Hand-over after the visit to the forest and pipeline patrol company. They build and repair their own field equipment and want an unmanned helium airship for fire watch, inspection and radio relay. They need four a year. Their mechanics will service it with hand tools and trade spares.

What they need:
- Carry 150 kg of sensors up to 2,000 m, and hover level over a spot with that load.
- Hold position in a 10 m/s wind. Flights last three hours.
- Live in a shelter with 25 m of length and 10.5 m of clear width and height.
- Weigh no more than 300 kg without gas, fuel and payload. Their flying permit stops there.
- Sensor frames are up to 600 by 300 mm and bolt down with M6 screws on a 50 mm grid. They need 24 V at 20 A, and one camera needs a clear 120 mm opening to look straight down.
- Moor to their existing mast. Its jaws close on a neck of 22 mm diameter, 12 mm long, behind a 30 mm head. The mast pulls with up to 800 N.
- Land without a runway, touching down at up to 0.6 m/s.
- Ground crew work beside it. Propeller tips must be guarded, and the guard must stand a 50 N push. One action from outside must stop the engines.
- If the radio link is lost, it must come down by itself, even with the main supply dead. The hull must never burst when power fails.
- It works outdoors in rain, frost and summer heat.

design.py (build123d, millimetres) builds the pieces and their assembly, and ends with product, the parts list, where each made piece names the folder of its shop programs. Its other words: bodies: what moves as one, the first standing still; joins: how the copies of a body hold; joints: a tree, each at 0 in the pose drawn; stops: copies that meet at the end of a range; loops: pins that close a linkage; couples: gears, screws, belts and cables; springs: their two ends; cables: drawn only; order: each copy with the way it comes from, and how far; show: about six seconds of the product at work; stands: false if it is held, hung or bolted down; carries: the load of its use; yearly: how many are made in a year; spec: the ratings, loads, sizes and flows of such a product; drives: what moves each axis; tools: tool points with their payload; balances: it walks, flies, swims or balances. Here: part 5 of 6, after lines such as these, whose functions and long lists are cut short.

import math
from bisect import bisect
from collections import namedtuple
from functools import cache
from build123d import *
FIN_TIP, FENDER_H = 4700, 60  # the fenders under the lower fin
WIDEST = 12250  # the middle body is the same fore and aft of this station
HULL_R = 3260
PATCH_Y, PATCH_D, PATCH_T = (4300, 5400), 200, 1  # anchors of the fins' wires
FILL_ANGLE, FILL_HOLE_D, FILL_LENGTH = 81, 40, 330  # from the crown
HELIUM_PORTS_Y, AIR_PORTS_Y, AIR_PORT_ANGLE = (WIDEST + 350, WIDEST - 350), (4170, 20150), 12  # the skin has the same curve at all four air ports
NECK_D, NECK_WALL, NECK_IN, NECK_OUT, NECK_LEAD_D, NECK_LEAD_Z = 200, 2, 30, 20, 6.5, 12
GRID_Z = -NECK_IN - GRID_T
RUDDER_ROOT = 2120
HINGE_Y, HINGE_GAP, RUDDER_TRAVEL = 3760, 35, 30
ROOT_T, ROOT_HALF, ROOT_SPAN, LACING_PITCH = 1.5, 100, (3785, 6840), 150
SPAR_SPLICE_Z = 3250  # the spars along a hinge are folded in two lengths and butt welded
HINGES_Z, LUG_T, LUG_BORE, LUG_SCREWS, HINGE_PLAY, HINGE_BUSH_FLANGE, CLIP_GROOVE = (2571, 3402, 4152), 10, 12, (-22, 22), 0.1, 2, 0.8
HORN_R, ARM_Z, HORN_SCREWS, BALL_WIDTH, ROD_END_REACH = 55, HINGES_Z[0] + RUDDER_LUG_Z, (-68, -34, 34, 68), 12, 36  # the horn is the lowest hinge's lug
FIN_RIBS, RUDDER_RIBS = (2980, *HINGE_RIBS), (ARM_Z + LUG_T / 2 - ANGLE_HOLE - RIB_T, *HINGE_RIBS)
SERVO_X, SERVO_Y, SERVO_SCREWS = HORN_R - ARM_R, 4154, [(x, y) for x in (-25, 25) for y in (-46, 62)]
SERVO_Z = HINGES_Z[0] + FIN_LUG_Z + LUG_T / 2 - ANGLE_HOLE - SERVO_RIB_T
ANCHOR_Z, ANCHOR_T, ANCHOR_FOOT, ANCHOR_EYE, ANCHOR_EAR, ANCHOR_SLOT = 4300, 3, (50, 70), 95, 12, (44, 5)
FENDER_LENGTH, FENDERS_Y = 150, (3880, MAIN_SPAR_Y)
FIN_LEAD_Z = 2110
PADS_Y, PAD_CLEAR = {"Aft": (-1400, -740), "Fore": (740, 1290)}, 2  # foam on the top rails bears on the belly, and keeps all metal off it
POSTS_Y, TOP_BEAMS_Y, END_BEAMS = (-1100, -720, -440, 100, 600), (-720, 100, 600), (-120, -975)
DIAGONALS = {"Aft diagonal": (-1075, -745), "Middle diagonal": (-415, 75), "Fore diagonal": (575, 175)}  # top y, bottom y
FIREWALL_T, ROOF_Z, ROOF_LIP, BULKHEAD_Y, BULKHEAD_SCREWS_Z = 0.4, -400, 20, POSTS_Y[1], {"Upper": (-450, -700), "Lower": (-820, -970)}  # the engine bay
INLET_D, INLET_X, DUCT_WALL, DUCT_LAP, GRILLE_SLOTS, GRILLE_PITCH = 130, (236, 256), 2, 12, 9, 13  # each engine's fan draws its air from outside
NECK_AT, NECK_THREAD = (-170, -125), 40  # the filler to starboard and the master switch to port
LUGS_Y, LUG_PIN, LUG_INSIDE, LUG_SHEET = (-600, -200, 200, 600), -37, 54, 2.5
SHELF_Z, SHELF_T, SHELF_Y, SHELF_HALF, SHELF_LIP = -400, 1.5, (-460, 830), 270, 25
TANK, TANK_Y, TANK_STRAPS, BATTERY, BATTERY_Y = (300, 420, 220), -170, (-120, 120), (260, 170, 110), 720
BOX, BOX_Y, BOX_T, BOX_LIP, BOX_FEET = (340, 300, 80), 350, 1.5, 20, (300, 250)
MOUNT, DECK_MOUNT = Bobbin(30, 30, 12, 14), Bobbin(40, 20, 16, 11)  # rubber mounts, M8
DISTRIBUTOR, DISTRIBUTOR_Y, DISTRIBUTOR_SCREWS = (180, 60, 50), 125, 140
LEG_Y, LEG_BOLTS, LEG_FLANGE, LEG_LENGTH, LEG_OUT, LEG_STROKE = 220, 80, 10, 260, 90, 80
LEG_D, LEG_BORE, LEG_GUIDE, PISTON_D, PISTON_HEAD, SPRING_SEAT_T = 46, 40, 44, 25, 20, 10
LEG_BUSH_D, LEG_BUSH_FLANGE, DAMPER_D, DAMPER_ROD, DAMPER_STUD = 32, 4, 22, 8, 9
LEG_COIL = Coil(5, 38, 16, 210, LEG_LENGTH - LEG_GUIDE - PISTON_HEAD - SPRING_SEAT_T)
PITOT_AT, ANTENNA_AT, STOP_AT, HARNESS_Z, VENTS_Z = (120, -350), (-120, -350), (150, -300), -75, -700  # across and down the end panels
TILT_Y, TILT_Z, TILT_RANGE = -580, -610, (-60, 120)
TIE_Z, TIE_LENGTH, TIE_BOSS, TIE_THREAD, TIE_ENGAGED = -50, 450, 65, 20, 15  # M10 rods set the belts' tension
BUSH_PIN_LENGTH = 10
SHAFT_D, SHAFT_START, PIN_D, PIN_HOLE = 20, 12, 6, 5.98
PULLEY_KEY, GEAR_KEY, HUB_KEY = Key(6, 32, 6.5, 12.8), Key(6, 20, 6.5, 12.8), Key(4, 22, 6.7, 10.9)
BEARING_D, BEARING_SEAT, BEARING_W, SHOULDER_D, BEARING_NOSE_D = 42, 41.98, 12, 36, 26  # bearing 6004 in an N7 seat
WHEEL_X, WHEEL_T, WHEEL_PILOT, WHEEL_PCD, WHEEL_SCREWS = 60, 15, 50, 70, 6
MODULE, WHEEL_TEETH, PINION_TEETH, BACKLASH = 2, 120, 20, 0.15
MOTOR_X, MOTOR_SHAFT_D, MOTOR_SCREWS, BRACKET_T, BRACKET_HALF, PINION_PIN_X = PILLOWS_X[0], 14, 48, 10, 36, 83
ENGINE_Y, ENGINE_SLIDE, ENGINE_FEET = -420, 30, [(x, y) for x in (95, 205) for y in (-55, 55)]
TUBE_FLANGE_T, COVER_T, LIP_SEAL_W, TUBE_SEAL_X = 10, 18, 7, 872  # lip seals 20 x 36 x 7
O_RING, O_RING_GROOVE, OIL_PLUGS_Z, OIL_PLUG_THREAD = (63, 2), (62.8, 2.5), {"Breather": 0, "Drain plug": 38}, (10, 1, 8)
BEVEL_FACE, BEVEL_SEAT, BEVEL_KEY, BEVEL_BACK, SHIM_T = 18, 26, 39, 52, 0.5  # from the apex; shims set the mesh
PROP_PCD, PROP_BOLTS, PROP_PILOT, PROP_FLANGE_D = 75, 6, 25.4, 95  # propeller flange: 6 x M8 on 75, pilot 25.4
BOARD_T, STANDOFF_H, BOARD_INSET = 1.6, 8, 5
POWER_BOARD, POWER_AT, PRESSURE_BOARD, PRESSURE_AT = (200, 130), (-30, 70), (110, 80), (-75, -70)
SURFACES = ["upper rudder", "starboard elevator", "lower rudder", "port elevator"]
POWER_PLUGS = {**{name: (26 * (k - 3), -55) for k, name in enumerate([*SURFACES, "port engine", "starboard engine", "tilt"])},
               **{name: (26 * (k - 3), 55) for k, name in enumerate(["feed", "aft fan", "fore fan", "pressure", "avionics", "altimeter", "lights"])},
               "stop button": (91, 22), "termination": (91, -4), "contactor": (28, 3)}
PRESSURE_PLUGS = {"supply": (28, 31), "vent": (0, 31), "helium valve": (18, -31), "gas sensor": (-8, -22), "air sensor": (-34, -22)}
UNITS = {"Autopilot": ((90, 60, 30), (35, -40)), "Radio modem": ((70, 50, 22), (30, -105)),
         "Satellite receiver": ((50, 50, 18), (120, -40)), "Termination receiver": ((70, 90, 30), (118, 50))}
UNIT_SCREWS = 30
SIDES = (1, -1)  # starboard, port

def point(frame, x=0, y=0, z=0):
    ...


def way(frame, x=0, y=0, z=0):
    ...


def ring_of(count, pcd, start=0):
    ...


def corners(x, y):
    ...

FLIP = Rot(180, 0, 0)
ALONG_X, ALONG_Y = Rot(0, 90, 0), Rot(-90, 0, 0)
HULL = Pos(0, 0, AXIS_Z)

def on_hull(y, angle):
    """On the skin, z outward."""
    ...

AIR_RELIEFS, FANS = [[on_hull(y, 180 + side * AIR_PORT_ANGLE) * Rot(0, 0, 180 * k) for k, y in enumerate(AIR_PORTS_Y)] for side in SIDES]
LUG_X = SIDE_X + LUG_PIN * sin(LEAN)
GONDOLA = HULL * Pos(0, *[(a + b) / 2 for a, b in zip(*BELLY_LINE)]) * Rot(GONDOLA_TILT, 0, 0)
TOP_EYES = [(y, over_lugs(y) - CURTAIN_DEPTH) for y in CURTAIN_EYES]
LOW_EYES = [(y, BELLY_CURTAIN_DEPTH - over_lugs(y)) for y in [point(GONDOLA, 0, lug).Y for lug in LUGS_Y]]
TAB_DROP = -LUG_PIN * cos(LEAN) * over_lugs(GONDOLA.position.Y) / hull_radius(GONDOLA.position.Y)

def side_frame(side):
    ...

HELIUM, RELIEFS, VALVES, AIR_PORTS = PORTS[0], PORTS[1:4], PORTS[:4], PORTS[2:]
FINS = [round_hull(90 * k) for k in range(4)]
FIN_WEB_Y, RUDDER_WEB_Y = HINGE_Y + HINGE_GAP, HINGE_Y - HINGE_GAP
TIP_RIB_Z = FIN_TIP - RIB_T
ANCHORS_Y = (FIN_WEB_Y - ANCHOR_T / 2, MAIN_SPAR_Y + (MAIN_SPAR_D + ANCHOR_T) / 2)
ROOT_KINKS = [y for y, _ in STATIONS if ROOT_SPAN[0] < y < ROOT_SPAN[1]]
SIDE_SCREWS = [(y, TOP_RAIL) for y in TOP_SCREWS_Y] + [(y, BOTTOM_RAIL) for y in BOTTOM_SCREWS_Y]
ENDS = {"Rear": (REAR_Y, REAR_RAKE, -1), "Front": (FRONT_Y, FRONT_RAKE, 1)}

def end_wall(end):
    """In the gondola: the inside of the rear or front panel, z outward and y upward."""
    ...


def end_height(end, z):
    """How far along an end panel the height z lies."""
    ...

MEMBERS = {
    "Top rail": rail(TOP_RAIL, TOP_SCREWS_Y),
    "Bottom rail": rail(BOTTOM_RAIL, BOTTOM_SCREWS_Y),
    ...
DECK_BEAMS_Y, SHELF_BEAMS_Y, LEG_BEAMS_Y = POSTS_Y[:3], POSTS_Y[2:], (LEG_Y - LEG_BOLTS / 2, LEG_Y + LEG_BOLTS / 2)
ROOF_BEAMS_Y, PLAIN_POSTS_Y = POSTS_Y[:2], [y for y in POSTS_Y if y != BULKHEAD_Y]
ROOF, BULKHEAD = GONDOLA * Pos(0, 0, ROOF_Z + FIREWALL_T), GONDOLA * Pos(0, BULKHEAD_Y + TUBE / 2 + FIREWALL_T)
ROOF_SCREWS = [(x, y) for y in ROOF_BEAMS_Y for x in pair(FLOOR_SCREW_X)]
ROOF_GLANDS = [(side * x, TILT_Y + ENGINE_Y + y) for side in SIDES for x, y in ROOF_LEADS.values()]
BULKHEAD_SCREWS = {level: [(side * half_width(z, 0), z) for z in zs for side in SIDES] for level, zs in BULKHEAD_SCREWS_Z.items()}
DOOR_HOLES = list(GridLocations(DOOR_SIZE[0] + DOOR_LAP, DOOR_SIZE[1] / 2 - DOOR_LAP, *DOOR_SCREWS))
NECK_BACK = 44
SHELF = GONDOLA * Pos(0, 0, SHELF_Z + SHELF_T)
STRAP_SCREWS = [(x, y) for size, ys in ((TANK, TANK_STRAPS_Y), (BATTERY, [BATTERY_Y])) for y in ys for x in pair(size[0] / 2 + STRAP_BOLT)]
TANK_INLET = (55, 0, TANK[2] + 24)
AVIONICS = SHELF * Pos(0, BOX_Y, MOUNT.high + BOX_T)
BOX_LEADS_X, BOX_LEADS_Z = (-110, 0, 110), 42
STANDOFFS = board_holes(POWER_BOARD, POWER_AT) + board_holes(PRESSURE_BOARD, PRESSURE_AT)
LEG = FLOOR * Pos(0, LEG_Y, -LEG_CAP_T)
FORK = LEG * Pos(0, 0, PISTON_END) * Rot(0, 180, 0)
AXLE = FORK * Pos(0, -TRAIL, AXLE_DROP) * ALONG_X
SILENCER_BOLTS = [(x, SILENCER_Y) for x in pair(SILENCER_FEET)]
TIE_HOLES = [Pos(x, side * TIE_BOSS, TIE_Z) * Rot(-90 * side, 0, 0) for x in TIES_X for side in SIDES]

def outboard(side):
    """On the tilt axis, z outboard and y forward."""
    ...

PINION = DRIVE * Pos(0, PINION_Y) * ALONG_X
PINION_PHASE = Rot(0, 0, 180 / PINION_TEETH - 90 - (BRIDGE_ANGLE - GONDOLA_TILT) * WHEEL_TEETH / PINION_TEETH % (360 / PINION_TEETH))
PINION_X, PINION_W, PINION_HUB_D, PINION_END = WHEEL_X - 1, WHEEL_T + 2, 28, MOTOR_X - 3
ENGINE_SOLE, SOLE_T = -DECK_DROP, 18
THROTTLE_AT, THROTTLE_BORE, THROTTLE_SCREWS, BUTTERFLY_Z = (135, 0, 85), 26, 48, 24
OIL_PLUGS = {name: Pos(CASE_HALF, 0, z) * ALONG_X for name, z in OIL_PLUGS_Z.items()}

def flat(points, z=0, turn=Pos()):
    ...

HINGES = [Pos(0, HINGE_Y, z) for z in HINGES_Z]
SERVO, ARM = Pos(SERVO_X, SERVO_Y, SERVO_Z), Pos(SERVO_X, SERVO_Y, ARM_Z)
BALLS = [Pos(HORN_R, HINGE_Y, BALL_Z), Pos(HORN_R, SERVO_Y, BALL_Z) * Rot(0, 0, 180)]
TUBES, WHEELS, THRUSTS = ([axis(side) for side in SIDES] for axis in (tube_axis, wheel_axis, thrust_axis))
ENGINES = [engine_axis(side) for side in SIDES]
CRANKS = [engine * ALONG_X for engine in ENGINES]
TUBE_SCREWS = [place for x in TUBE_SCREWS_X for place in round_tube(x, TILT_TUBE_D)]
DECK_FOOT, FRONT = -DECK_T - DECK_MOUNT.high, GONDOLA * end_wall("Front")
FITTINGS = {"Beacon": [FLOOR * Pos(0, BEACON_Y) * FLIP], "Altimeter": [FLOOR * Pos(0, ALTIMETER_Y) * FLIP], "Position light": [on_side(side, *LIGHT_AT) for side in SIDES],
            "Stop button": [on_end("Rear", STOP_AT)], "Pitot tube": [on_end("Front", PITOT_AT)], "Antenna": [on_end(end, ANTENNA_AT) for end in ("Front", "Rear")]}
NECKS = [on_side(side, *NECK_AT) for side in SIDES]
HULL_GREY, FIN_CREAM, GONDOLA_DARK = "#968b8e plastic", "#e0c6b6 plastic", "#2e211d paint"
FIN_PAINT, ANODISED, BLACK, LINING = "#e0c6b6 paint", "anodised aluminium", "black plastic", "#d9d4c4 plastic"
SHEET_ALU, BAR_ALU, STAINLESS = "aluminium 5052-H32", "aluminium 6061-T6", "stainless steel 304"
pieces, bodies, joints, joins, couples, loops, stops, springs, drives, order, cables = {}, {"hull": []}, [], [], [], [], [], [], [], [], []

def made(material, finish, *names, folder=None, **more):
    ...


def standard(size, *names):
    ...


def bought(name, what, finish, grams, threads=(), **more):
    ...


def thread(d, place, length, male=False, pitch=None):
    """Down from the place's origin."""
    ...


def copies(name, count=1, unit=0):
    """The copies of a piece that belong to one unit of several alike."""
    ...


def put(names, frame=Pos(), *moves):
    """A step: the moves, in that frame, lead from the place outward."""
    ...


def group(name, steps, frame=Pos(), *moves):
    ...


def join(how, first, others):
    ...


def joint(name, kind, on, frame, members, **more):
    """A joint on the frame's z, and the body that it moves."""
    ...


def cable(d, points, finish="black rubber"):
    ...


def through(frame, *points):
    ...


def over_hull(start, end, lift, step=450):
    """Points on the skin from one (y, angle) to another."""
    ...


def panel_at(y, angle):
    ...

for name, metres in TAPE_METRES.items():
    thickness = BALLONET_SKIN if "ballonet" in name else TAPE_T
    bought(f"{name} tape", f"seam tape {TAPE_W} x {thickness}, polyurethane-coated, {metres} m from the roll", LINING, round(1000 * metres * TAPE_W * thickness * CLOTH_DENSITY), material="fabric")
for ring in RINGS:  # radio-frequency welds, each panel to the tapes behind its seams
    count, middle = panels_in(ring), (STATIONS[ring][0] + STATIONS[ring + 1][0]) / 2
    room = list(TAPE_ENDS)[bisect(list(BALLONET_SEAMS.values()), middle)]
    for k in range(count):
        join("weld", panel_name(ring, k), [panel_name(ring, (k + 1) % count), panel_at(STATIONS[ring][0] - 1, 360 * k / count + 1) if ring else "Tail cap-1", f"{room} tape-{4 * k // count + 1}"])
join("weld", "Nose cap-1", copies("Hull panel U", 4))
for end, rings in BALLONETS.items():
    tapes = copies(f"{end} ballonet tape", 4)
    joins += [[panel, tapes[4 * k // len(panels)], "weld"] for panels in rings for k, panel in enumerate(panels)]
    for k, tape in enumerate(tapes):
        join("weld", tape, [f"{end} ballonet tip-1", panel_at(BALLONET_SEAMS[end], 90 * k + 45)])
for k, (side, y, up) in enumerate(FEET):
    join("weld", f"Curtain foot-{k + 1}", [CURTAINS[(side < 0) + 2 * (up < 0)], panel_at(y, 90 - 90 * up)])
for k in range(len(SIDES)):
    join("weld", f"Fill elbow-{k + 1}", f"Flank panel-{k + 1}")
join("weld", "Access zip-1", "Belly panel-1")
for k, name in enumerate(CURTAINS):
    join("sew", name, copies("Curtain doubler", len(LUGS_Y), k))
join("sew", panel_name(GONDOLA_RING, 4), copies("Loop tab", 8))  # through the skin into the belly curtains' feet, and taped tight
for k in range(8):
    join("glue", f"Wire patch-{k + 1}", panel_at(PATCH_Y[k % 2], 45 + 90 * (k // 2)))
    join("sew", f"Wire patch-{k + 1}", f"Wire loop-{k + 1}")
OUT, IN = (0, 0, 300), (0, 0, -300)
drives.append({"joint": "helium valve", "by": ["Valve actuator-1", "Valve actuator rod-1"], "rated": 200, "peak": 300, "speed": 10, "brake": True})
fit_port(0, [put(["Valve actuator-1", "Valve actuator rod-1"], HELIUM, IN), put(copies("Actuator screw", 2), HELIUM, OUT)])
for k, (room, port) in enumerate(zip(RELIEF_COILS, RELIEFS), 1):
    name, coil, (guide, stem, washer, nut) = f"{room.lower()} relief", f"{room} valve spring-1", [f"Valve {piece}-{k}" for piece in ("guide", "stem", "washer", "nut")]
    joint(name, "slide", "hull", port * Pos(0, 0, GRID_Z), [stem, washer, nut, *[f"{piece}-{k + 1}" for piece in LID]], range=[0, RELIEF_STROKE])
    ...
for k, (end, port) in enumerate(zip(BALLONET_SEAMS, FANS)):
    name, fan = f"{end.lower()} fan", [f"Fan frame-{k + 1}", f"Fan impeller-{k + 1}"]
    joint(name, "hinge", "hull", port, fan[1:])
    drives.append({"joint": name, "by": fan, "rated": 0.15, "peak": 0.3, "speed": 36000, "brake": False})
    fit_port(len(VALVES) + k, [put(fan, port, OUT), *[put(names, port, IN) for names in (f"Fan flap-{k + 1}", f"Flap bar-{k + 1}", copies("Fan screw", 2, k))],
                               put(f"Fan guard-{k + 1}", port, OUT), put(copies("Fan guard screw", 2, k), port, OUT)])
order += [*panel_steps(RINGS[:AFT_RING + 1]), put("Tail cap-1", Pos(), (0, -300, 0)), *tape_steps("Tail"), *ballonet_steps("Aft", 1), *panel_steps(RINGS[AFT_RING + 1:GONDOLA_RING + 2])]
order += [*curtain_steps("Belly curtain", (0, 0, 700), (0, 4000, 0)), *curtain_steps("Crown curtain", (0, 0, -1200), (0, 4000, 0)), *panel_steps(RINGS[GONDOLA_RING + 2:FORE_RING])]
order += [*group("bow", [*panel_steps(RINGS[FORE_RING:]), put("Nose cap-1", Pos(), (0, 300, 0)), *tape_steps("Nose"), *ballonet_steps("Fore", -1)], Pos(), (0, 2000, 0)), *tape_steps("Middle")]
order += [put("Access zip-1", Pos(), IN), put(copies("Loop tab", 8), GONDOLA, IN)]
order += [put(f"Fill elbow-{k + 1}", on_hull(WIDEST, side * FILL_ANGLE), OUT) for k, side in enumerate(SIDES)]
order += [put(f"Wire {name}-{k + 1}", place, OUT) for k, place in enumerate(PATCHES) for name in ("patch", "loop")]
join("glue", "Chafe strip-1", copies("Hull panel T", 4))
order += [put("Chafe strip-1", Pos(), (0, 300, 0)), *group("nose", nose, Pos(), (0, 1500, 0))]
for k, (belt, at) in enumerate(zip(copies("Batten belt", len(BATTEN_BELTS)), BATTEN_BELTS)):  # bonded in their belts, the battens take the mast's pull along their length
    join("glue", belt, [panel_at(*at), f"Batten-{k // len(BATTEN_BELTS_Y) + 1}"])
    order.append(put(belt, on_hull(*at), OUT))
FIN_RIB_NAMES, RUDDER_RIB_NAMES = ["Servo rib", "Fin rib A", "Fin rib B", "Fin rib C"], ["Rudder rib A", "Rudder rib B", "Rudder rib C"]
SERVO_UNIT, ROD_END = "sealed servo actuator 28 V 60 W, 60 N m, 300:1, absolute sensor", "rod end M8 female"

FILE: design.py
bought("Servo", SERVO_UNIT, "black anodised aluminium", 1380, [thread(5, place, 12) for place in flat(SERVO_SCREWS)])
bought("Servo shaft", SERVO_UNIT, "stainless steel", 220, [thread(8, Pos(0, 0, ARM_Z - SERVO_Z + LUG_T - 0.2), 17.8)])
bought("Servo washer", "ISO 7093 large washer M5", "stainless steel", 1.4)
bought("Arm washer", "ISO 7093 large washer M8", "stainless steel", 6)
bought("Fender", f"hollow D fender {FENDER_H} x {FENDER_H}, {FENDER_LENGTH} long", "black rubber", 340, material="rubber EPDM")
bought("Rod end", ROD_END, "stainless steel", 32, [thread(8, Pos(0, ROD_END_REACH) * ALONG_Y, 18)])
bought("Rod end ball", ROD_END, "stainless steel", 9)

for k, (fin, surface) in enumerate(zip(FINS, SURFACES)):
    def one(name):
        return f"{name}-{k + 1}"

    def own(name, count):
        return copies(name, count, k)

    fin_ribs, rudder_ribs = [one(name) for name in FIN_RIB_NAMES], [one(name) for name in RUDDER_RIB_NAMES]
    rudder_ends, balls, bolts, ends = [one("Rudder root"), one("Rudder tip")], own("Rod end ball", 2), own("Rod end bolt", 2), own("Rod end", 2)
    spars, rudder_spars = ([one(f"{length} {spar}") for length in ("Inner", "Outer")] for spar in ("spar", "rudder spar"))
    joint(surface, "hinge", "hull", fin * HINGES[0], [*rudder_spars, one("Torque tube"), one("Trailing tube"), one("Trailing cover"), one("Horn"), one("Horn angle"), *rudder_ribs, *rudder_ends, *own("Rudder cover", 2),
                                                      *own("Rudder lug", 2), *own("Rudder bush", 3), *own("Rudder lug screw", 8), *own("Long hinge pin", 2), *own("Hinge clip", 3)[1:], balls[0], bolts[0]], range=[-RUDDER_TRAVEL, RUDDER_TRAVEL])
    joint(f"{surface} servo", "hinge", "hull", fin * SERVO, [one("Servo shaft"), one("Servo arm"), one("Arm washer"), one("Arm screw"), balls[1], bolts[1]])
    joint(f"{surface} pushrod", "hinge", f"{surface} servo", fin * BALLS[1], [one("Pushrod"), *ends, *own("Pushrod nut", 2)])
    loops.append({"between": [f"{surface} pushrod", surface], "at": point(fin * BALLS[0]), "axis": way(fin, z=1)})
    drives.append({"joint": surface, "by": [one("Servo"), one("Servo shaft")], "rated": 85, "peak": 130, "speed": 27, "brake": False})

    join("weld", one("Fin root"), [one("Inner spar"), one("Main spar"), one("Root toe")])  # TIG
    joins += [[*spars, "weld"], [*rudder_spars, "weld"]]
    join("weld", one("Root toe"), one("Leading tube"))
    for rib, z in zip(fin_ribs, (SERVO_Z, *FIN_RIBS)):
        join("glue", rib, [spars[z > SPAR_SPLICE_Z], one("Main spar"), *own("Aft cover", 2)])
    join("glue", one("Fin tip"), [one("Outer spar"), one("Main spar"), one("Leading tube")])
    join("glue", one("Leading cover"), [one("Leading tube"), one("Fin tip")])
    for aft, fore, flap in zip(own("Aft cover", 2), own("Fore cover", 2), own("Servo flap", 2)):
        join("glue", aft, spars)
        join("glue", fore, fin_ribs[1:])
        join("weld", fore, [aft, one("Leading cover")])
        join("sew", flap, aft)  # by a zip
    joins += [[anchor, spar, "weld"] for anchor, spar in zip(own("Wire anchor", 2), (one("Outer spar"), one("Main spar")))]
    for rib, z in zip(rudder_ribs + rudder_ends, (*RUDDER_RIBS, RUDDER_ROOT, TIP_RIB_Z)):
        join("glue", rib, [rudder_spars[z > SPAR_SPLICE_Z], one("Torque tube"), one("Trailing cover"), *own("Rudder cover", 2)])
    join("glue", one("Trailing tube"), one("Trailing cover"))
    for cover in own("Rudder cover", 2):
        join("glue", cover, rudder_spars)
        join("weld", cover, one("Trailing cover"))
    joins += [[one("Lug angle"), fin_ribs[0], "glue"], [one("Horn angle"), rudder_ribs[0], "glue"], [one("Horn angle"), one("Torque tube"), "weld"]]
    lugs = {"Fin": own("Fin lug", 3), "Rudder": [one("Horn"), *own("Rudder lug", 2)]}
    joins += [[*two, "press"] for part in lugs for two in zip(own(f"{part} bush", 3), lugs[part])]

    def sideways(names):
        return [put(name, fin, (side * 100, 0, 0)) for name, side in zip(names, SIDES)]

    def hinge_halves(part, up, out):
        return [step for n, (lug, bush) in enumerate(zip(lugs[part], own(f"{part} bush", 3)))
                for step in group(f"{surface} {part.lower()} hinge {n + 1}", [put(lug), put(bush, fin, (0, 0, 30 * up))], fin, (0, 100 * out, 0))]

    pushrod = [put(one("Pushrod"))]
    for nut, end, ball, out in zip(own("Pushrod nut", 2), ends, balls, (-1, 1)):
        pushrod += [put(nut, fin, (0, 50 * out, 0)), put([end, ball], fin, (0, 50 * out, 0))]
    pushrod += [put(one("Servo arm"), fin, (0, 0, 50)), put(bolts[1], fin, (0, 0, -50))]
    ribbed_tube = [put(one("Torque tube")), put(one("Horn angle"), fin, (0, 0, -600)), put(rudder_ribs[0], fin, (0, 0, -600)), *[put(rib, fin, (0, 0, 1500)) for rib in rudder_ribs[1:]]]
    rudder = [put(rudder_spars[0]), put(rudder_spars[1], fin, (0, 0, 100)), *hinge_halves("Rudder", -1, 1), put(own("Rudder lug screw", 8)[4:], fin, (0, -100, 0)),
              *group(f"{surface} ribs", ribbed_tube, fin, (0, -100, 0)), put(own("Rudder lug screw", 8)[:4], fin, (0, -200, 0), (0, 0, 100), (200, 0, 0)),
              put(rudder_ends[0], fin, (0, 0, -100)), put(one("Trailing tube"), fin, (0, 0, 20), (0, -100, 0)), put(rudder_ends[1], fin, (0, 0, 100)),
              put(one("Trailing cover"), fin, (0, -600, 0)), *sideways(own("Rudder cover", 2))]
    servo = [put(fin_ribs[0]), put([one("Servo"), one("Servo shaft")], fin, (0, 0, -100)), *[put(names, fin, (0, 0, 100)) for names in (own("Servo washer", 4), own("Servo screw", 4), one("Lug angle"))]]
    steps = [put(one("Fin root")), *[put(one(name), fin, (0, 0, 100)) for name in ("Root toe", "Inner spar", "Outer spar", "Main spar")],
             *group(f"{surface} servo", servo, fin, (0, 0, 2400)), *[put(rib, fin, (0, 0, 1800)) for rib in fin_ribs[1:]],
             *[put(anchor, fin, (0, 50 * out, 0), (300, 0, 0)) for anchor, out in zip(own("Wire anchor", 2), (-1, 1))], put(one("Leading tube"), fin, (0, 200, 200)), put(one("Fin tip"), fin, (0, 0, 100)),
             *hinge_halves("Fin", 1, -1), put(own("Fin lug screw", 6), fin, (0, 50, 0), (200, 0, 0)),
             *group(f"{surface} pushrod", pushrod, fin, (0, 0, 11), (0, 80, 0), (200, 0, 0)), *[put(one(name), fin, (0, 0, 30), (100, 0, 0)) for name in ("Arm washer", "Arm screw")],
             *group(surface, rudder, fin, (0, -200, 0)), put([one("Hinge pin"), *own("Long hinge pin", 2)], fin, (0, 0, 40), (200, 0, 0)), put(own("Hinge clip", 3), fin, (-200, 0, 0)), put(bolts[0], fin, (0, 0, -30), (100, 0, 0)),
             put(one("Leading cover"), fin, (0, 700, 420)), *sideways(own("Fore cover", 2)), *sideways(own("Aft cover", 2)), *sideways(own("Servo flap", 2))]
    order += group(f"{surface} fin", steps, fin, (0, 0, 500))
    joins += [[one(sole), panel_at(y, 90 * k), "glue"] for sole, y in zip(("Fin root", "Fin root", "Root toe"), (ROOT_SPAN[0], *ROOT_KINKS))]  # bonded; the lacing along its edges is left out
    for side in SIDES:
        for anchor_y, patch_y in zip(ANCHORS_Y, PATCH_Y):  # bracing wires
            cable(2.5, [point(fin, side * (ANCHOR_EYE + 7), anchor_y, ANCHOR_Z - 11), point(on_hull(patch_y, 90 * k + 45 * side), -4 * side, 0, TAB_DROP + PATCH_T + 6)], "stainless steel")
join("glue", "Fin tip-3", copies("Fender", 2))
order.append(put(copies("Fender", 2), FINS[2], OUT))

# ---------------------------------------------------------------- gondola frame
made(BAR_ALU, "aluminium", *MEMBERS, "Beam sleeve", "Deck sleeve", "Leg sleeve", "Tray sleeve")
made(SHEET_ALU, "aluminium", "Suspension lug")
made(STAINLESS, "stainless steel", "Suspension sleeve", "Firewall roof", "Upper bulkhead", "Lower bulkhead")
made("foam", "#2e211d plastic", "Aft pad", "Fore pad")  # closed-cell polyethylene
standard("ISO4762 M8x70", "Suspension bolt")
standard("ISO7040 M8", "Suspension nut", "Box mount nut", "Deck nut")
standard("GLAND M16", "Roof gland")


def post(y, k):
    return f"Bulkhead post-{k + 1}" if y == BULKHEAD_Y else copies("Post", len(PLAIN_POSTS_Y), k)[PLAIN_POSTS_Y.index(y)]


SIDE_MEMBERS = {"Rear post": 1, "Front post": 1, "Post": len(PLAIN_POSTS_Y), "Bulkhead post": 1, **dict.fromkeys(DIAGONALS, 1)}
BEAM_SEATS = {"Top beam": ["Top rail"] * len(TOP_BEAMS_Y), "Shelf beam": SHELF_BEAMS_Y, "Roof beam": ROOF_BEAMS_Y, "Deck beam": DECK_BEAMS_Y,
              **{f"{name} beam": ["Bottom rail"] * 2 for name in ("Floor", "Tray", "Leg")}, **{f"{end} {level} beam": [f"{end} post"] for end in ENDS for level in ("upper", "lower")}}
BEAMS = [f"{name}-{n + 1}" for name, seats in BEAM_SEATS.items() for n in range(len(seats))]
trusses = []
for k, side in enumerate(SIDES):  # TIG welded in a jig
    uprights = [copy for name, count in SIDE_MEMBERS.items() for copy in copies(name, count, k)]
    join("weld", f"Bottom rail-{k + 1}", uprights)
    join("weld", f"Top rail-{k + 1}", uprights + copies("Suspension lug", len(LUGS_Y), k))
    join("glue", f"Top rail-{k + 1}", [f"{end} pad-{k + 1}" for end in PADS_Y])
    joins += [[f"{name}-{n + 1}", f"{seat}-{k + 1}" if isinstance(seat, str) else post(seat, k), "weld"] for name, seats in BEAM_SEATS.items() for n, seat in enumerate(seats)]
    trusses.append([put(f"Bottom rail-{k + 1}"), *[put(name, side_frame(side), (0, 0, 100)) for name in (uprights, f"Top rail-{k + 1}", copies("Suspension lug", len(LUGS_Y), k))]])
SLEEVED = {"Beam sleeve": copies("Shelf beam", 3), "Deck sleeve": copies("Deck beam", 3), "Leg sleeve": copies("Leg beam", 2), "Tray sleeve": copies("Tray beam", 2)}
roof = [put("Firewall roof-1"), put(copies("Roof gland", len(ROOF_GLANDS)), ROOF, OUT), put(copies("Gland nut", len(ROOF_GLANDS)), ROOF, IN)]
gondola = [*trusses[0], put(BEAMS, GONDOLA, (-100, 0, 0)), *group("firewall roof", roof, GONDOLA, (0, 0, 2), (-700, 0, 0)), put(copies("Roof screw", len(ROOF_SCREWS)), GONDOLA, (0, 0, 20), (-700, 0, 0)),
           *group("port truss", trusses[1], GONDOLA, (-100, 0, 0))]
for sleeve, beams in SLEEVED.items():
    for k, name in enumerate(beams):
        join("weld", name, copies(sleeve, 2, k))
        gondola.append(put(copies(sleeve, 2, k), GONDOLA, (0, 0, -50), (0, 2500, 0)))


def bulkhead_steps(level):
    screws = copies("Bulkhead screw", 4, list(BULKHEAD_SCREWS).index(level))
    return [put(f"{level} bulkhead-1", GONDOLA, (0, 2, 0), (0, 0, 1100)), *[put(screws[k::2], GONDOLA, (0, 20, 0), (side * 200, 0, 0)) for k, side in enumerate(SIDES)]]


# ---------------------------------------------------------------- engines, outriggers and tilt drive
made(BAR_ALU, ANODISED, "Engine deck", "Deck girder", "Motor bracket", "Pillow block", "Tube hub", "Tube flange", "Tilt arm", "Tilt bridge", "Shaft pulley", "Engine pulley", "Propeller hub", "Propeller plate")
made(BAR_ALU, "#4a3428 paint", "Gearbox housing", "Bearing cover")
made(BAR_ALU, "#b9a58f anodised aluminium", "Tilt tube")
made("aluminium 6061-T4", "#6b5a48 paint", "Guard ring", "Guard strut")
made(SHEET_ALU, "#6b5a48 paint", "Guard plate")
made("aluminium 7075-T6", ANODISED, "Tilt wheel")
made("acetal (POM)", "white plastic", "Tilt bush")
made("alloy steel 42CrMo4", "blackened steel", "Tilt pinion", "Propeller shaft")
made("hardened shaft steel", "steel", "Cross shaft")

for size, names in {"ISO7380 M8x30": ["Deck bolt"], "ISO4762 M6x16": ["Silencer screw"], "ISO4762 M4x10": ["Throttle screw"], "ISO7089 M8": ["Engine washer"],
                    "ISO4762 M8x20": ["Pillow screw", "Engine screw"], "ISO4762 M6x25": ["Wheel screw"], "ISO7380 M10x35": ["Bridge screw"], "ISO4762 M5x20": ["Motor screw"],
                    "ISO4762 M5x25": ["Flange screw"], "ISO4762 M5x30": ["Cover screw"], "ISO4762 M5x45": ["Guard screw"], "ISO4762 M8x50": ["Propeller bolt"],
                    "ISO4762 M8x35": ["Bracket bolt"], f"ROD M10x{TIE_LENGTH}": ["Tie rod"], "ISO7040 M10": ["Tie nut"], "ISO4035 M10": ["Tie lock nut"], f"ISO2338 6x{BUSH_PIN_LENGTH}": ["Bush pin"],
                    "ISO7040 M6": ["Shelf nut", "Leg nut"], "ISO4026 M6x8": ["Pulley screw"], "ISO7380 M6x12": ["Tube screw"], "ISO7380 M8x20": ["Gear screw"], "ISO4762 M8x25": ["Hub screw"],
                    f"ISO2338 6x{PINION_HUB_D}": ["Pinion pin"], "BEARING 6004": ["Bearing outer ring", "Bearing inner ring"], "ORING {}x{}".format(*O_RING): ["Gearbox O-ring"]}.items():
    standard(size, *names)
ENGINE = "fan-cooled flat-twin petrol engine 12 kW at 7000 rpm, with screened fan inlet, ignition, fuel pump, speed pickup, and a 28 V 800 W motor, with its controller, that starts it and then generates"
THROTTLE = "throttle body 26 mm with air filter and servo 24 V 5 W"
GEARMOTOR, BEVELS = "motor 24 V 100 W with worm gear 60:1, 18 N m, driver and absolute encoder", "bevel gearbox set 1:1, spiral teeth, module 2.5, case-hardened, with keyways"
bought("Engine", ENGINE, "cast aluminium", 7700, [*[thread(8, place, SOLE_T) for place in flat(ENGINE_FEET, ENGINE_SOLE, FLIP)], *[thread(10, place, TIE_THREAD) for place in TIE_HOLES],
                                                  *[thread(4, Pos(THROTTLE_AT) * place, 10) for place in ring_of(2, THROTTLE_SCREWS)]])
bought("Crankshaft", ENGINE, "steel", 500)
bought("Throttle body", THROTTLE, "cast aluminium", 170)
bought("Throttle butterfly", THROTTLE, "brass", 15)
bought("Silencer", "silencer for two engines, stainless", "blackened steel", 1500, [thread(6, Pos(x, 0), 16) for x, _ in SILENCER_BOLTS])
bought("Belt", "ribbed belt 8PK1155", "black rubber", 150, material="rubber EPDM")
bought("Tilt motor", GEARMOTOR, "grey paint", 1700, [thread(5, place, 12) for place in flat(corners(MOTOR_SCREWS, MOTOR_SCREWS), 0, FLIP)])
bought("Tilt motor shaft", GEARMOTOR, "steel", 95)
bought("Propeller", "carbon propeller 1000 x 900, two blades", "#2a211c plastic", 750)
for name in ("Driving bevel gear", "Driven bevel gear"):
    bought(name, BEVELS, "steel", 290)
for name, size, grams in (("Deck mount", DECK_MOUNT, 65), ("Box mount", MOUNT, 45), ("Tray mount", MOUNT, 45)):
    bought(name, f"anti-vibration bobbin {size.d} x {size.high} M8", "black rubber", grams, [thread(8, FLIP, size.tapped), thread(8, Pos(0, 0, size.high + size.stud), size.stud, True)])
for name, key in (("Pulley key", PULLEY_KEY), ("Gear key", GEAR_KEY), ("Hub key", HUB_KEY)):
    bought(name, f"parallel key DIN 6885 A {key.width} x {key.width} x {key.length}", "steel", round(0.0075 * key.width ** 2 * key.length))
bought("Needle bearing", "needle roller bearing HK 2020 2RS, greased", "steel", 22)
bought("Shaft circlip", "circlip DIN 471 20 x 1.2", "blackened steel", 1.3, material="spring steel")
bought("Bore circlip", "circlip DIN 472 42 x 1.75", "blackened steel", 5.4, material="spring steel", flexible=True)
bought("Gear shim", f"shims {SHAFT_D} x {BEARING_NOSE_D}, chosen to set the backlash, {SHIM_T} nominal", "steel", 1)
bought("End washer", "DIN 6340 heavy washer M8", "blackened steel", 11)
bought("Lip seal", f"radial shaft seal {SHAFT_D} x {SHOULDER_D} x {LIP_SEAL_W}", "black rubber", 9, material="rubber FKM")
bought("End cap", f"sealing end cap {SHOULDER_D} x {LIP_SEAL_W}", "black rubber", 8, material="rubber NBR")
for name, what in (("Breather", "breather valve and filler plug M10 x 1 with sealing ring"), ("Drain plug", "magnetic drain plug M10 x 1 with sealing ring")):
    bought(name, what, "zinc steel", 10, [thread(OIL_PLUG_THREAD[0], Pos(), OIL_PLUG_THREAD[2], True, OIL_PLUG_THREAD[1])])
bought("Air duct", f"silicone air duct {INLET_D}, cut to length", "black rubber", 45, material="silicone")

TILTING = {"Tilt tube": 2, "Tube hub": 2, "Tube flange": 2, "Tube screw": 16, "Tilt wheel": 1, "Tilt arm": 1, "Wheel screw": 2 * WHEEL_SCREWS, "Tilt bridge": 1, "Bridge screw": 2, "Bearing outer ring": 6,
           "Needle bearing": 6, "Bore circlip": 2, "Lip seal": 4, "End cap": 2, "Gearbox O-ring": 6, "Breather": 2, "Drain plug": 2,
           "Gearbox housing": 2, "Bearing cover": 4, "Flange screw": 8, "Cover screw": 8, "Guard screw": 8, "Guard plate": 2, "Guard strut": 8, "Guard ring": 2}
joint("tilt", "hinge", "hull", outboard(1), [copy for name, count in TILTING.items() for copy in copies(name, count)], range=list(TILT_RANGE))
joint("tilt pinion", "hinge", "hull", PINION * Pos(0, 0, MOTOR_X), ["Tilt motor shaft-1", "Tilt pinion-1", "Pinion pin-1"])
couples.append({"follows": "tilt pinion", "drive": "tilt", "ratio": -WHEEL_TEETH / PINION_TEETH, "between": ["Tilt pinion-1", "Tilt wheel-1"]})
drives.append({"joint": "tilt", "by": ["Tilt motor-1", "Tilt motor shaft-1"], "rated": 100, "peak": 180, "speed": 15, "brake": True})
join("press", "Pinion pin-1", ["Tilt pinion-1", "Tilt motor shaft-1"])
ABOVE, BELOW = (0, 0, 900), (0, 0, -500)
join("glue", "Deck girder-1", "Engine deck-1")
# Engines and outriggers stand fast on one deck, and the deck on rubber.
gondola += [put(copies("Deck mount", 6), GONDOLA, (0, 0, 30), (0, -1300, 0)), put(copies("Deck bolt", 6), GONDOLA, (0, 0, -60), (0, -1300, 0)), *bulkhead_steps("Lower"),
            *group("deck", [put("Engine deck-1"), put("Deck girder-1", GONDOLA, BELOW)], GONDOLA, (0, 0, 60), (0, -1400, 0)), put(copies("Deck nut", 6), GONDOLA, (0, 0, 60), (0, -1300, 0)),
            put("Silencer-1", GONDOLA, BELOW), put(copies("Silencer screw", 2), GONDOLA, (0, 0, 60), (0, -800, 0)), *bulkhead_steps("Upper")]

for k, (side, name) in enumerate(zip(SIDES, ("starboard", "port"))):
    def one(piece):
        return f"{piece}-{k + 1}"

    def own(piece, count):
        return copies(piece, count, k)

    tube, thrust, engine = TUBES[k], THRUSTS[k], ENGINES[k]
    outer, inner, needles = own("Bearing outer ring", 3), own("Bearing inner ring", 3), own("Needle bearing", 3)
    covers, seals, o_rings, tube_screws, wheel = own("Bearing cover", 2), own("Lip seal", 2), own("Gearbox O-ring", 3), own("Tube screw", 8), ("Tilt wheel-1", "Tilt arm-1")[k]
    pulley_keys, set_screws, gear_keys, shims, washers = [own(piece, 2) for piece in ("Pulley key", "Pulley screw", "Gear key", "Gear shim", "End washer")]
    joint(f"{name} propeller", "hinge", "tilt", thrust, [one("Propeller shaft"), one("Propeller hub"), one("Hub key"), washers[1], one("Hub screw"), one("Driven bevel gear"), gear_keys[1], shims[1],
                                                         one("Propeller"), one("Propeller plate"), *inner[1:], *own("Propeller bolt", PROP_BOLTS)])
    joint(f"{name} shaft", "hinge", "tilt", tube * Pos(0, 0, WHEEL_X), [one("Cross shaft"), one("Shaft pulley"), pulley_keys[1], set_screws[1], one("Shaft circlip"), inner[0],
                                                                       one("Driving bevel gear"), gear_keys[0], shims[0], washers[0], one("Gear screw")])
    joint(f"{name} crank", "hinge", "hull", CRANKS[k] * Pos(0, 0, 100), [one("Crankshaft"), one("Engine pulley"), pulley_keys[0], set_screws[0]])
    joint(f"{name} throttle", "hinge", "hull", engine * Pos(THROTTLE_AT) * Pos(0, 0, BUTTERFLY_Z) * ALONG_Y, [one("Throttle butterfly")], range=[0, 85])
    drives.append({"joint": f"{name} throttle", "by": [one("Throttle body"), one("Throttle butterfly")], "rated": 0.4, "peak": 0.6, "speed": 300, "brake": False})
    couples += [{"follows": f"{name} shaft", "drive": f"{name} propeller", "ratio": -1, "between": [one("Driving bevel gear"), one("Driven bevel gear")], "unit": True},
                {"follows": f"{name} crank", "drive": f"{name} shaft", "between": [one("Engine pulley"), one("Shaft pulley")], "belt": one("Belt")}]
    drives.append({"joint": f"{name} propeller", "by": [one("Engine"), one("Crankshaft")], "rated": 36, "peak": 40, "speed": 18000, "brake": False, "with": "tilt"})

    # The inner rings are a push fit with retaining compound
    joins += [[ring, seat, "press"] for ring, seat in zip(outer + inner, (one("Tube flange"), *covers, one("Cross shaft"), *[one("Propeller shaft")] * 2))]
    joins += [[ring, seat, "press"] for ring, seat in zip([*needles, *seals, one("End cap")], (*[one("Tube hub")] * 2, *[one("Tube flange")] * 2, *covers[::-1]))]
    joins += [[one("Bore circlip"), one("Tube flange"), "snap"], [one("Air duct"), one("Engine"), "press"]]
    joins += [[*two, "press"] for piece in ("Tilt bush", "Bush pin") for two in zip(own(piece, 2), own("Pillow block", 2))]
    for strut in own("Guard strut", 4):
        join("weld", strut, [one("Guard plate"), one("Guard ring")])

    IN_LINE, OUT_LINE, ACROSS, KEYED = (0, 0, -200), (0, 0, 200), (0, 100, 0), (100, 0, 0)
    rings = [[a, b] for a, b in zip(outer, inner)]
    power = [put([one("Engine"), one("Crankshaft")]), put(pulley_keys[0], CRANKS[k], KEYED), put(one("Engine pulley"), CRANKS[k], IN_LINE), put(set_screws[0], CRANKS[k], KEYED),
             put([one("Throttle body"), one("Throttle butterfly")], engine, OUT_LINE), put(own("Throttle screw", 2), engine, OUT_LINE)]
    pillows = [step for n in (1, 0) for step in group(f"{name} pillow {n + 1}", [put(own("Pillow block", 2)[n]), put(own("Tilt bush", 2)[n], tube, IN_LINE),
                                                                            put(own("Bush pin", 2)[n], GONDOLA, (0, 0, 50))], tube, (0, 0, -300))]
    output = [put(one("Propeller shaft")), put(gear_keys[1], thrust, KEYED), put(one("Driven bevel gear"), thrust, IN_LINE), put(shims[1], thrust, IN_LINE)]
    flange = [put(one("Tube flange")), put(needles[2], tube, IN_LINE), put(seals[0], tube, OUT_LINE), put(o_rings[2], tube, OUT_LINE)]
    screwed = [put(screw, tube * place, (0, 0, 100)) for screw, place in zip(tube_screws, TUBE_SCREWS)]
    guard = [put(one("Guard plate")), *[put(strut, thrust * place, (100, 0, 0)) for strut, place in zip(own("Guard strut", 4), ring_of(4, 0, 45))], put(one("Guard ring"), thrust, OUT_LINE)]
    outrigger = [put(one("Tilt tube")), *group(f"{name} tube flange", flange, tube, OUT_LINE), *screwed[4:], *pillows,
                 *group(f"{name} tube hub", [put(one("Tube hub")), put(needles[0], tube, IN_LINE), put(needles[1], tube, OUT_LINE)], tube, IN_LINE), *screwed[:4],
                 put(wheel, tube, IN_LINE), put(own("Wheel screw", WHEEL_SCREWS), tube, IN_LINE),
                 *group(f"{name} cross shaft", [put(one("Cross shaft")), {"put": [one("Shaft circlip")], "in_place": "opened"}, put(rings[0], tube, OUT_LINE)], tube, (0, 0, 1000)),
                 put(one("Bore circlip"), tube, OUT_LINE), put(shims[0], tube, OUT_LINE), put(gear_keys[0], tube, (4, 0, 0), OUT_LINE),
                 *[put(piece, tube, OUT_LINE) for piece in (one("Driving bevel gear"), washers[0], one("Gear screw"))],
                 put(pulley_keys[1], tube, (10, 0, 0), IN_LINE), put(one("Shaft pulley"), tube, IN_LINE), put(set_screws[1], tube, (200, 0, 0)),
                 put(one("Gearbox housing"), tube, OUT_LINE), *[put(screw, tube * place, (0, 0, -60), (100, 0, 0)) for screw, place in zip(own("Flange screw", 4), ring_of(4, 0, 45))],
                 *group(f"{name} propeller shaft", output, thrust, IN_LINE),
                 *group(f"{name} rear cover", [put(covers[0]), put(rings[1], thrust, OUT_LINE), put(o_rings[0], thrust, OUT_LINE), put(one("End cap"), thrust, IN_LINE)], thrust, IN_LINE),
                 *group(f"{name} front cover", [put(covers[1]), put(rings[2], thrust, IN_LINE), put(o_rings[1], thrust, IN_LINE), put(seals[1], thrust, OUT_LINE)], thrust, OUT_LINE),
                 put(own("Cover screw", 4), thrust, OUT_LINE), put([one(plug) for plug in OIL_PLUGS], tube, OUT_LINE),
                 *group(f"{name} guard", guard, thrust, (0, 0, -8), (150, 0, 0), (0, 0, 8), (650, 0, 0)), put(own("Guard screw", 4), thrust, IN_LINE),
                 put(one("Hub key"), thrust, KEYED), *[put(piece, thrust, OUT_LINE) for piece in (one("Propeller hub"), washers[1], one("Hub screw"))],
                 *[put(names, thrust, OUT_LINE) for names in (one("Propeller"), one("Propeller plate"), own("Propeller bolt", PROP_BOLTS))]]
    gondola += [*group(f"{name} engine", power, GONDOLA, (0, 0, 20), (0, -900, 0)), put(own("Engine washer", 4), GONDOLA, BELOW), put(own("Engine screw", 4), GONDOLA, BELOW),
                put(one("Air duct"), engine, (200, 0, 0)), *[put(nut, GONDOLA, (0, 10, 0), (0, 0, -35), (side * 400, 0, 0)) for nut in own("Tie lock nut", 2)],
                *group(f"{name} outrigger", outrigger, tube, (0, 0, 500)), put(own("Pillow screw", 4), GONDOLA, (0, 0, -80), (0, 2200, 0)),
                {"put": [one("Belt")], "in_place": "wound"}]  # an endless belt, slipped edgewise between the two sides' pulleys

tilt_motor = [put(["Tilt motor-1", "Tilt motor shaft-1"]), put("Tilt pinion-1", PINION, IN_LINE), put("Pinion pin-1", PINION * PINION_PHASE, ACROSS)]
tilt_drive = [put("Motor bracket-1"), *group("tilt motor", tilt_motor, PINION, OUT_LINE), put(copies("Motor screw", 4), PINION, IN_LINE)]
gondola += [put("Tilt bridge-1", GONDOLA, (0, 500, 0)), *[put(f"Bridge screw-{k + 1}", outboard(side), (0, 0, 300)) for k, side in enumerate(SIDES)],
            put(copies("Tie nut", 8)[::2], GONDOLA, (0, -20, 0), ABOVE), put(copies("Tie rod", 4), GONDOLA, (0, 2400, 0)), put(copies("Tie nut", 8)[1::2], GONDOLA, (0, 2000, 0)),
            *group("tilt drive", tilt_drive, GONDOLA, (0, 300, 0), ABOVE), put(copies("Bracket bolt", 3), GONDOLA, (45, 0, 0), (0, 2200, 0))]

# ---------------------------------------------------------------- shelf, avionics, payload tray, leg and shell
made(SHEET_ALU, "aluminium", "Shelf", "Tank strap", "Battery strap", "Avionics box", "Avionics lid")
made(SHEET_ALU, GONDOLA_DARK, "Aft side panel", "Fore side panel", "Rear panel", "Front panel", "Payload door", "Floor panel")
made("acetal (POM)", "white plastic", "Leg bush")
made(BAR_ALU, ANODISED, "Payload tray", "Spring seat")
made(BAR_ALU, "#5a4432 paint", "Leg housing", "Leg flange", "Leg cap")
made(STAINLESS, "stainless steel", "Leg piston", "Fork crown", "Fork cheek", "Axle sleeve")
made("spring steel", "steel", "Leg spring")
made("FR4", "green plastic", "Power board", "Pressure board")
for size, names in {"ISO4762 M6x30": ["Shelf bolt"], "CLINCH M5": ["Strap nut"], "ISO7380 M5x8": ["Strap screw", "Door screw"], "ISO7380 M8x12": ["Box mount screw"], f"STANDOFF M3x{STANDOFF_H}": ["Standoff"],
                    "ISO4762 M3x8": ["Board screw"], "ISO7380 M4x8": ["Unit screw", "Distribution screw"], "ISO4035 M8": ["Tray nut"], "ISO7380 M8x50": ["Tray bolt"], "ISO4762 M6x65": ["Leg bolt"],
                    "ISO4762 M10x25": ["Fork screw"], "ISO4762 M12x70": ["Axle bolt"], "ISO7040 M12": ["Axle nut"], "ISO4035 M16x1.5": ["Fitting nut", "Gland nut"],
                    "TAPPING 3.5x9.5": ["Side screw", "End screw", "Floor screw", "Box lid screw", "Roof screw", "Bulkhead screw"]}.items():
    standard(size, *names)
bought("Panel grommet", "edge grommet strip, 275 long", "black rubber", 7, material="rubber EPDM")
bought("Box grommet", "edge grommet strip, 215 long", "black rubber", 6, material="rubber EPDM")
bought("Fuel tank", "fuel tank 25 l with filler inlet, level gauge, and two outlet cocks on weighted pick-up hoses that follow the fuel", "white plastic", 1550, material="HDPE")
NECK = thread(NECK_THREAD, Pos(), 14, True, 1.5)
bought("Fuel filler", "fuel filler M40 x 1.5 with vented cap and hose tail 32", "black anodised aluminium", 110, [NECK])
bought("Master switch", "battery master switch 24 V 150 A, panel neck M40 x 1.5", BLACK, 140, [NECK])
bought("Ring nut", "ring nut M40 x 1.5", ANODISED, 14, [thread(NECK_THREAD, FLIP, 6, pitch=1.5)])
bought("Door nut", "adhesive-bonded anchor nut M5", "stainless steel", 4, [thread(5, FLIP, 7)])
bought("Distribution box", "distribution box 24 V with contactor 150 A, fuses 100, 60, 60, 40 and 25 A, and payload socket", BLACK, 620, [thread(4, place * FLIP, 9) for place in ring_of(2, DISTRIBUTOR_SCREWS)])
DAMPER = f"hydraulic damper {DAMPER_D} x {LEG_STROKE} stroke, 1200 N, with end buffer"
bought("Leg damper", DAMPER, "blackened steel", 150, [thread(8, Pos(0, 0, DAMPER_STUD), DAMPER_STUD, True)])
bought("Leg damper rod", DAMPER, "chrome", 45, [thread(8, Pos(), DAMPER_STUD, True)])
bought("Battery", "LiFePO4 battery 25.6 V 20 Ah, 100 A, with protection circuit and thermistor", "blue plastic", 4400)
bought("Landing wheel", "wheel 160 x 42 with plain hub, bore 16", "black rubber", 520)
for name, what, grams in (("Autopilot", "autopilot 24 V 5 W with inertial unit, compass, barometer and air speed sensor", 220), ("Radio modem", "radio modem 24 V 8 W", 130),
                          ("Satellite receiver", "satellite receiver 24 V 1 W", 70), ("Termination receiver", "flight termination receiver 24 V 1 W with own 24 V battery, its protection, a stop contact and two changeover relays", 330)):
    bought(name, what, "black anodised aluminium", grams, [thread(4, place * FLIP, 9) for place in ring_of(2, UNIT_SCREWS)])
for name, what, finish, grams in (("Beacon", "anti-collision beacon 24 V 10 W", "#5a2420 plastic", 180), ("Altimeter", "radar altimeter 24 V 2 W", BLACK, 110),
                                  ("Position light", "position light 24 V 2 W", "clear", 30), ("Stop button", "emergency stop button 24 V 5 A, 16 mm", "red plastic", 30),
                                  ("Pitot tube", "pitot-static tube", "stainless steel", 60), ("Antenna", "antenna for radio and satellites", BLACK, 50)):
    bought(name, what, finish, grams, [thread(16, Pos(), 14, True, 1.5)])
join("weld", "Leg flange-1", "Leg housing-1")
join("press", "Leg bush-1", "Leg housing-1")
join("glue", "Front panel-1", copies("Door nut", len(DOOR_HOLES)))
join("weld", "Fork crown-1", copies("Fork cheek", 2))
join("press", "Shelf-1", copies("Strap nut", len(STRAP_SCREWS)))
join("press", "Avionics box-1", copies("Standoff", len(STANDOFFS)))
joint("leg", "turn-slide", "hull", LEG * Pos(0, 0, -LEG_LENGTH), ["Leg piston-1", "Leg damper rod-1", "Fork crown-1", *copies("Fork cheek", 2), "Fork screw-1", "Axle sleeve-1", "Axle bolt-1", "Axle nut-1"], range={"slide": [0, LEG_STROKE], "turn": [-180, 180]}, holds_by="load")
joint("wheel", "hinge", "leg", AXLE, ["Landing wheel-1"])
stops += [{"joint": "leg.slide", "at": 0, "between": ["Leg piston-1", "Leg bush-1"]}, {"joint": "leg.slide", "at": LEG_STROKE, "between": ["Leg piston-1", "Leg damper-1"]}]
springs.append({"copy": "Leg spring-1", "from": ["leg", point(LEG, z=-SPRING_SEAT_T - LEG_COIL.fitted)], "to": ["hull", point(LEG, z=-SPRING_SEAT_T)]})


def upward(*steps):
    return [put(names, GONDOLA, (0, 0, 300)) for names in steps]


def downward(*steps):
    return [put(names, GONDOLA, (0, 0, -300)) for names in steps]


def fitted(panel, *fittings):
    """A panel with its fittings screwed in."""
    nuts = [(name, n) for name, places in FITTINGS.items() for n in range(len(places))]
    return [put(panel), *[step for name, n in fittings for step in (put(f"{name}-{n + 1}", FITTINGS[name][n], OUT_LINE), put(f"Fitting nut-{nuts.index((name, n)) + 1}", FITTINGS[name][n], IN_LINE))]]


box = [put("Avionics box-1"), {"put": copies("Box grommet", 2 * len(BOX_LEADS_X)), "in_place": "wound"},  # strip, laid round each edge
       *downward(copies("Standoff", len(STANDOFFS))), *upward(["Power board-1", "Pressure board-1"], copies("Board screw", len(STANDOFFS)), [f"{name}-1" for name in UNITS]), *downward(copies("Unit screw", 8))]
shelf = [put("Shelf-1"), *downward(copies("Strap nut", 6)), *upward(["Fuel tank-1", "Battery-1", "Distribution box-1"], [*copies("Tank strap", 2), "Battery strap-1"], copies("Strap screw", 6), copies("Box mount", 4)),
         *downward(copies("Box mount screw", 4), copies("Distribution screw", 2)), *group("avionics", box, GONDOLA, (0, 0, 300)), *upward(copies("Box mount nut", 4), "Avionics lid-1", copies("Box lid screw", 4))]
fork = [put("Fork crown-1"), *[put(name, FORK, (side * 100, 0, 0)) for name, side in zip(copies("Fork cheek", 2), SIDES)]]
cartridge = [put("Leg piston-1"), *upward(["Leg damper-1", "Leg damper rod-1"], "Leg spring-1", "Spring seat-1")]
leg = [put("Leg housing-1"), *upward("Leg flange-1", "Leg bush-1"), *group("sprung piston", cartridge, LEG, (0, 0, 400)), *upward("Leg cap-1"),
       *group("fork", fork, GONDOLA, (0, 0, -300)), *downward("Fork screw-1"),
       *group("wheel", [put("Landing wheel-1"), put("Axle sleeve-1", AXLE, OUT_LINE)], GONDOLA, (0, 0, -300)), put("Axle bolt-1", AXLE, OUT_LINE), put("Axle nut-1", AXLE, IN_LINE)]
gondola += [*group("shelf", shelf, GONDOLA, (0, 0, 6), (0, 2000, 0)), put(copies("Shelf bolt", 6), GONDOLA, (0, 0, 40), (0, 2000, 0)), put(copies("Shelf nut", 6), GONDOLA, (0, 0, -40), (0, 2000, 0)),
            *group("floor", fitted("Floor panel-1", ("Beacon", 0), ("Altimeter", 0)), GONDOLA, BELOW), *downward(copies("Floor screw", 4)),
            *group("leg", leg, GONDOLA, BELOW), *downward(copies("Leg bolt", 4)), put(copies("Leg nut", 4), GONDOLA, (0, 0, 200), (0, 1200, 0)),
            *group("payload tray", [put("Payload tray-1"), *downward(copies("Tray mount", 4)), *upward(copies("Tray nut", 4))], GONDOLA, (0, 0, 150), (0, 1500, 0)), *downward(copies("Tray bolt", 4))]
order += [put(copies("Suspension sleeve", 4, k), side_frame(side), (0, 90, 0), (0, 0, -200)) for k, side in enumerate(SIDES)]
gondola += [put([f"{end} pad-{k + 1}" for end in PADS_Y], side_frame(side), OUT) for k, side in enumerate(SIDES)]
order += group("gondola", gondola, GONDOLA, BELOW)
order += [put(copies("Suspension bolt", 4, k), side_frame(side), (0, 90, 0), (side * 200, 0, 0)) for k, side in enumerate(SIDES)]
order += [put(copies("Suspension nut", 4, k), side_frame(side), (0, -40, 0), (side * 200, 0, 0)) for k, side in enumerate(SIDES)]
for k, side in enumerate(SIDES):
    frame = side_frame(side)
    panel = [*fitted(f"Fore side panel-{k + 1}", ("Position light", k)), put(("Fuel filler-1", "Master switch-1")[k], NECKS[k], OUT_LINE), put(f"Ring nut-{k + 1}", NECKS[k], IN_LINE)]
    order += [put(f"Aft side panel-{k + 1}", frame, (0, -50, 0), (side * 30, 0, 0), (0, -1000, 0)), *group(f"side panel {k + 1}", panel, frame, (side * 5, 0, 0), (0, 60, 0), (side * 60, 0, 0), (0, 2000, -100)),
              put(copies("Side screw", len(SIDE_SCREWS), k), frame, (side * 20, 0, 0))]
for k, (end, fittings) in enumerate((("Rear", [("Stop button", 0), ("Antenna", 1)]), ("Front", [("Pitot tube", 0), ("Antenna", 0)]))):
    panel = [*fitted(f"{end} panel-1", *fittings), {"put": [f"Panel grommet-{k + 1}"], "in_place": "wound"}, *[put(copies("Door nut", len(DOOR_HOLES)), FRONT, IN)] * (end == "Front")]
    order += [*group(f"{end.lower()} panel", panel, GONDOLA * end_wall(end), (0, 0, 60)), put(copies("End screw", 6, k), GONDOLA * end_wall(end), (0, 0, 60))]
order += [put(names, FRONT, (0, 0, 60)) for names in ("Payload door-1", copies("Door screw", len(DOOR_HOLES)))]
for side in SIDES:
    for top, low in zip(TOP_EYES, LOW_EYES):  # suspension cables
        cable(4, [point(HULL, side * LUG_X, top[0], top[1] - 36), point(HULL, side * LUG_X, low[0], low[1] + 36)], "stainless steel")

# ---------------------------------------------------------------- cables and hoses
# 24 V rail: the battery (25.6 V, 20 Ah, 100 A) goes by the master switch and a 100 A fuse to the distribution box, in 10 mm cables. From there:
#   2 starter-generators with their controllers   60 A each, 31 A drawn   8 mm cables; behind the contactor; they start one after the other, and then float the battery at 28 V
#   payload socket                                25 A                    behind the contactor, so that a stop sheds the payload
#   power board                                   40 A, 28 A at most      10 mm cable
# The power board fuses each branch, and joins the serial bus that runs in the same four-core cables:
#   4 servos with their own drivers and sensors   5 A each, 2.5 A drawn   8 mm cables along the belly, into each fin's root; behind relay K2
#   tilt motor with its driver and encoder        7.5 A, 4.2 A drawn      8 mm cable; behind relay K1; the worm is its brake
#   2 ignitions, speed pickups and throttles      3 A each, 1 A drawn     6 mm looms; behind relay K1
#   2 guarded fans with their own drivers         7.5 A each, 4.7 A drawn 6 mm cables; not switched, as the hull needs its pressure
#   pressure board                                3 A, 0.9 A drawn        6 mm cable; not switched
#   autopilot, radio and satellite receiver       2 A, 0.6 A drawn        5 mm cable, and 4 mm links from the autopilot
#   altimeter; beacon and position lights         2 A each                5 mm cables
# The stop button and the termination receiver's contact lie in series with the coils of K1, K2 and the contactor.
# Pressure board: 5 V, 50 mA from its regulator for the controller and two sensors, which 6 mm tubes join to the gas and to the aft ballonet; it commands the fans over the bus.
#   Its H-bridge drives the helium valve (0.8 A) through the termination receiver's changeover relays. On command, or when its link is lost, that receiver
#   opens the valve from its own battery, whatever the rail and the board do; it has its own antenna.
# The tapes and ties that hold the cables, and the thimbles, shackles and turnbuckles of the wires, are left out
BOX_LEAD_Z = BOX_LEADS_Z - BOX_T
OVER_UNITS, OVER_TANK, SHELF_WAY = 62, -108, SHELF_HALF - 45


def plug(name):
    """Up from a board's plug."""
    at, (x, y) = (POWER_AT, POWER_PLUGS[name]) if name in POWER_PLUGS else (PRESSURE_AT, PRESSURE_PLUGS[name])
    return through(AVIONICS, *[(at[0] + x, at[1] + y, z) for z in (STANDOFF_H - BOX_T + BOARD_T + 2, 32)])


def socket(name, x=0):
    """Up from a unit's socket."""
    size, at = UNITS[name]
    return through(AVIONICS, *[(at[0] + x, at[1], size[2] + z) for z in (6, 16)])


def link(d, start, end):
    middle = (start[-1] + end[-1]) / 2
    cable(d, [*start, middle + way(AVIONICS, z=OVER_UNITS - point(AVIONICS.inverse(), *middle).Z), *end[::-1]])


def out_of_box(start, x, end):
    """Over the units and through a slot in the aft (-1) or fore (1) wall."""
    first, wall = point(AVIONICS.inverse(), *start[-1]), end * BOX[1] / 2
    arch = [((first.X + x) / 2, (first.Y + wall - 15 * end) / 2, OVER_UNITS)]
    return [*start, *through(AVIONICS, *arch, (x, wall, BOX_LEAD_Z), (x, wall + 35 * end, BOX_LEAD_Z))]


def to_rear(start, x):
    """Over the tank, beside its filler."""
    return [*out_of_box(start, x, -1), *through(GONDOLA, (x + 45, 110, -230), (x + 90, 0, OVER_TANK), (x + 90, -720, OVER_TANK))]


def to_belly(start, x, y):
    """Out through the rear panel, and aft along the skin to y."""
    slot = GONDOLA * end_wall("Rear") * Pos(-x, end_height("Rear", HARNESS_Z))
    angle = 180 - math.copysign(5, x) - math.degrees(x / HULL_R)
    return [*to_rear(start, x), *through(slot, (0, 0, -150), (0, 0, 0), (0, 0, 80)), *over_hull((slot.position.Y - 450, angle), (y, angle), 5)], angle


def to_fitting(name, k=0):
    return through(FITTINGS[name][k], (0, 0, -55), (0, 0, -14))


for k, (x, ring_y, fin_angle) in enumerate(zip((3, 13, -7, -17), (3480, 3520, 3520, 3480), (0, 90, 180, 270))):
    run, angle = to_belly(plug(SURFACES[k]), x, ring_y + 250)
    toward = math.copysign(1, fin_angle - angle)
    ring = over_hull((ring_y, angle + 8 * toward), (ring_y, fin_angle - 6 * toward), 5, 250) if k != 2 else [point(on_hull(ring_y, 184), z=5)]
    cable(8, [*run, *ring, *through(FINS[k], (0, 3680, 2045), (0, FIN_WEB_Y, FIN_LEAD_Z), (0, 3950, 2190), (0, SERVO_Y - 5, SERVO_Z - 170), (0, SERVO_Y - 5, SERVO_Z - 88))], HULL_GREY)
INTO_NECK, OVER_BATTERY = [(0, 190, NECK_LEAD_Z), (0, NECK_D / 2, NECK_LEAD_Z)], [(585, -270), (850, -260)]
cable(6, [*to_belly(plug("aft fan"), 44, AIR_PORTS_Y[0] + 700)[0], *through(FANS[0], *INTO_NECK, (0, 86, NECK_LEAD_Z))], HULL_GREY)
slot = FRONT * Pos(-40, end_height("Front", HARNESS_Z))
cable(6, [*out_of_box(plug("fore fan"), 20, 1), *through(GONDOLA, *[(30, *at) for at in OVER_BATTERY]), *through(slot, (0, 0, -120), (0, 0, 0), (0, 0, 60)),
          *over_hull((slot.position.Y + 350, 178), (AIR_PORTS_Y[1] - 450, 180 - AIR_PORT_ANGLE), 5, 300), *through(FANS[1], *INTO_NECK, (0, 86, NECK_LEAD_Z))], HULL_GREY)
cable(6, [*to_belly(plug("air sensor"), -34, AIR_PORTS_Y[0] + 700)[0], *through(AIR_RELIEFS[0], *INTO_NECK, (0, 90, NECK_LEAD_Z))], "clear")
run, angle = to_belly(plug("gas sensor"), 30, WIDEST + 900)
cable(6, [*run, *over_hull((WIDEST + 500, angle - 8), (WIDEST + 500, FILL_ANGLE + 6), 5, 250), *through(on_hull(WIDEST, FILL_ANGLE), (0, 150, 20), (0, 50, 20))], "clear")
run, angle = to_belly(socket("Termination receiver", -20), 22, HELIUM_PORTS_Y[0] + 880)
cable(6, [*run, *over_hull((HELIUM_PORTS_Y[0] + 480, angle - 8), (HELIUM_PORTS_Y[0] + 480, 6), 5, 250), *through(HELIUM, *INTO_NECK, (12, 66, 8), (40, 42, GRID_Z), (38, 38, -75), (15, 15, -100))], HULL_GREY)
cable(5, [*to_rear(plug("stop button"), 37), *through(GONDOLA, (140, -1100, -220)), *to_fitting("Stop button")])
cable(4, [*to_rear(socket("Termination receiver", 20), 90), *through(GONDOLA, (130, -1100, -280)), *to_fitting("Antenna", 1)])


def distributor(x):
    """Down into the distribution box."""
    return through(SHELF, *[(x, DISTRIBUTOR_Y, DISTRIBUTOR[2] + z) for z in (36, 6)])


def master_switch(y):
    return through(NECKS[1], *[(0, y, -NECK_BACK - z) for z in (35, 0)])


cable(10, [*through(SHELF, *[(-60, BATTERY_Y - BATTERY[1] / 2 - y, 75) for y in (12, 40)]), *through(GONDOLA, (-130, 560, -270), (-220, 450, -200), (-235, -40, -140)), *master_switch(9)])
cable(10, [*master_switch(-9)[::-1], *through(GONDOLA, (-200, -90, -170), (-190, 60, -210), (-90, 120, -260)), *distributor(-70)])
cable(10, [*out_of_box(plug("feed"), -85, -1), *through(GONDOLA, (-55, 135, -290)), distributor(-20)[0] + way(GONDOLA, z=5), distributor(-20)[1]])
cable(4, [*out_of_box(plug("contactor"), 83, -1), *through(GONDOLA, (55, 140, -295)), *distributor(20)])
cable(32, [*through(NECKS[0], (0, 0, -NECK_BACK), (0, 0, -NECK_BACK - 40)), *through(SHELF * Pos(0, TANK_Y) * Pos(TANK_INLET), (60, 0, 0), (0, 0, 0))])  # filler hose
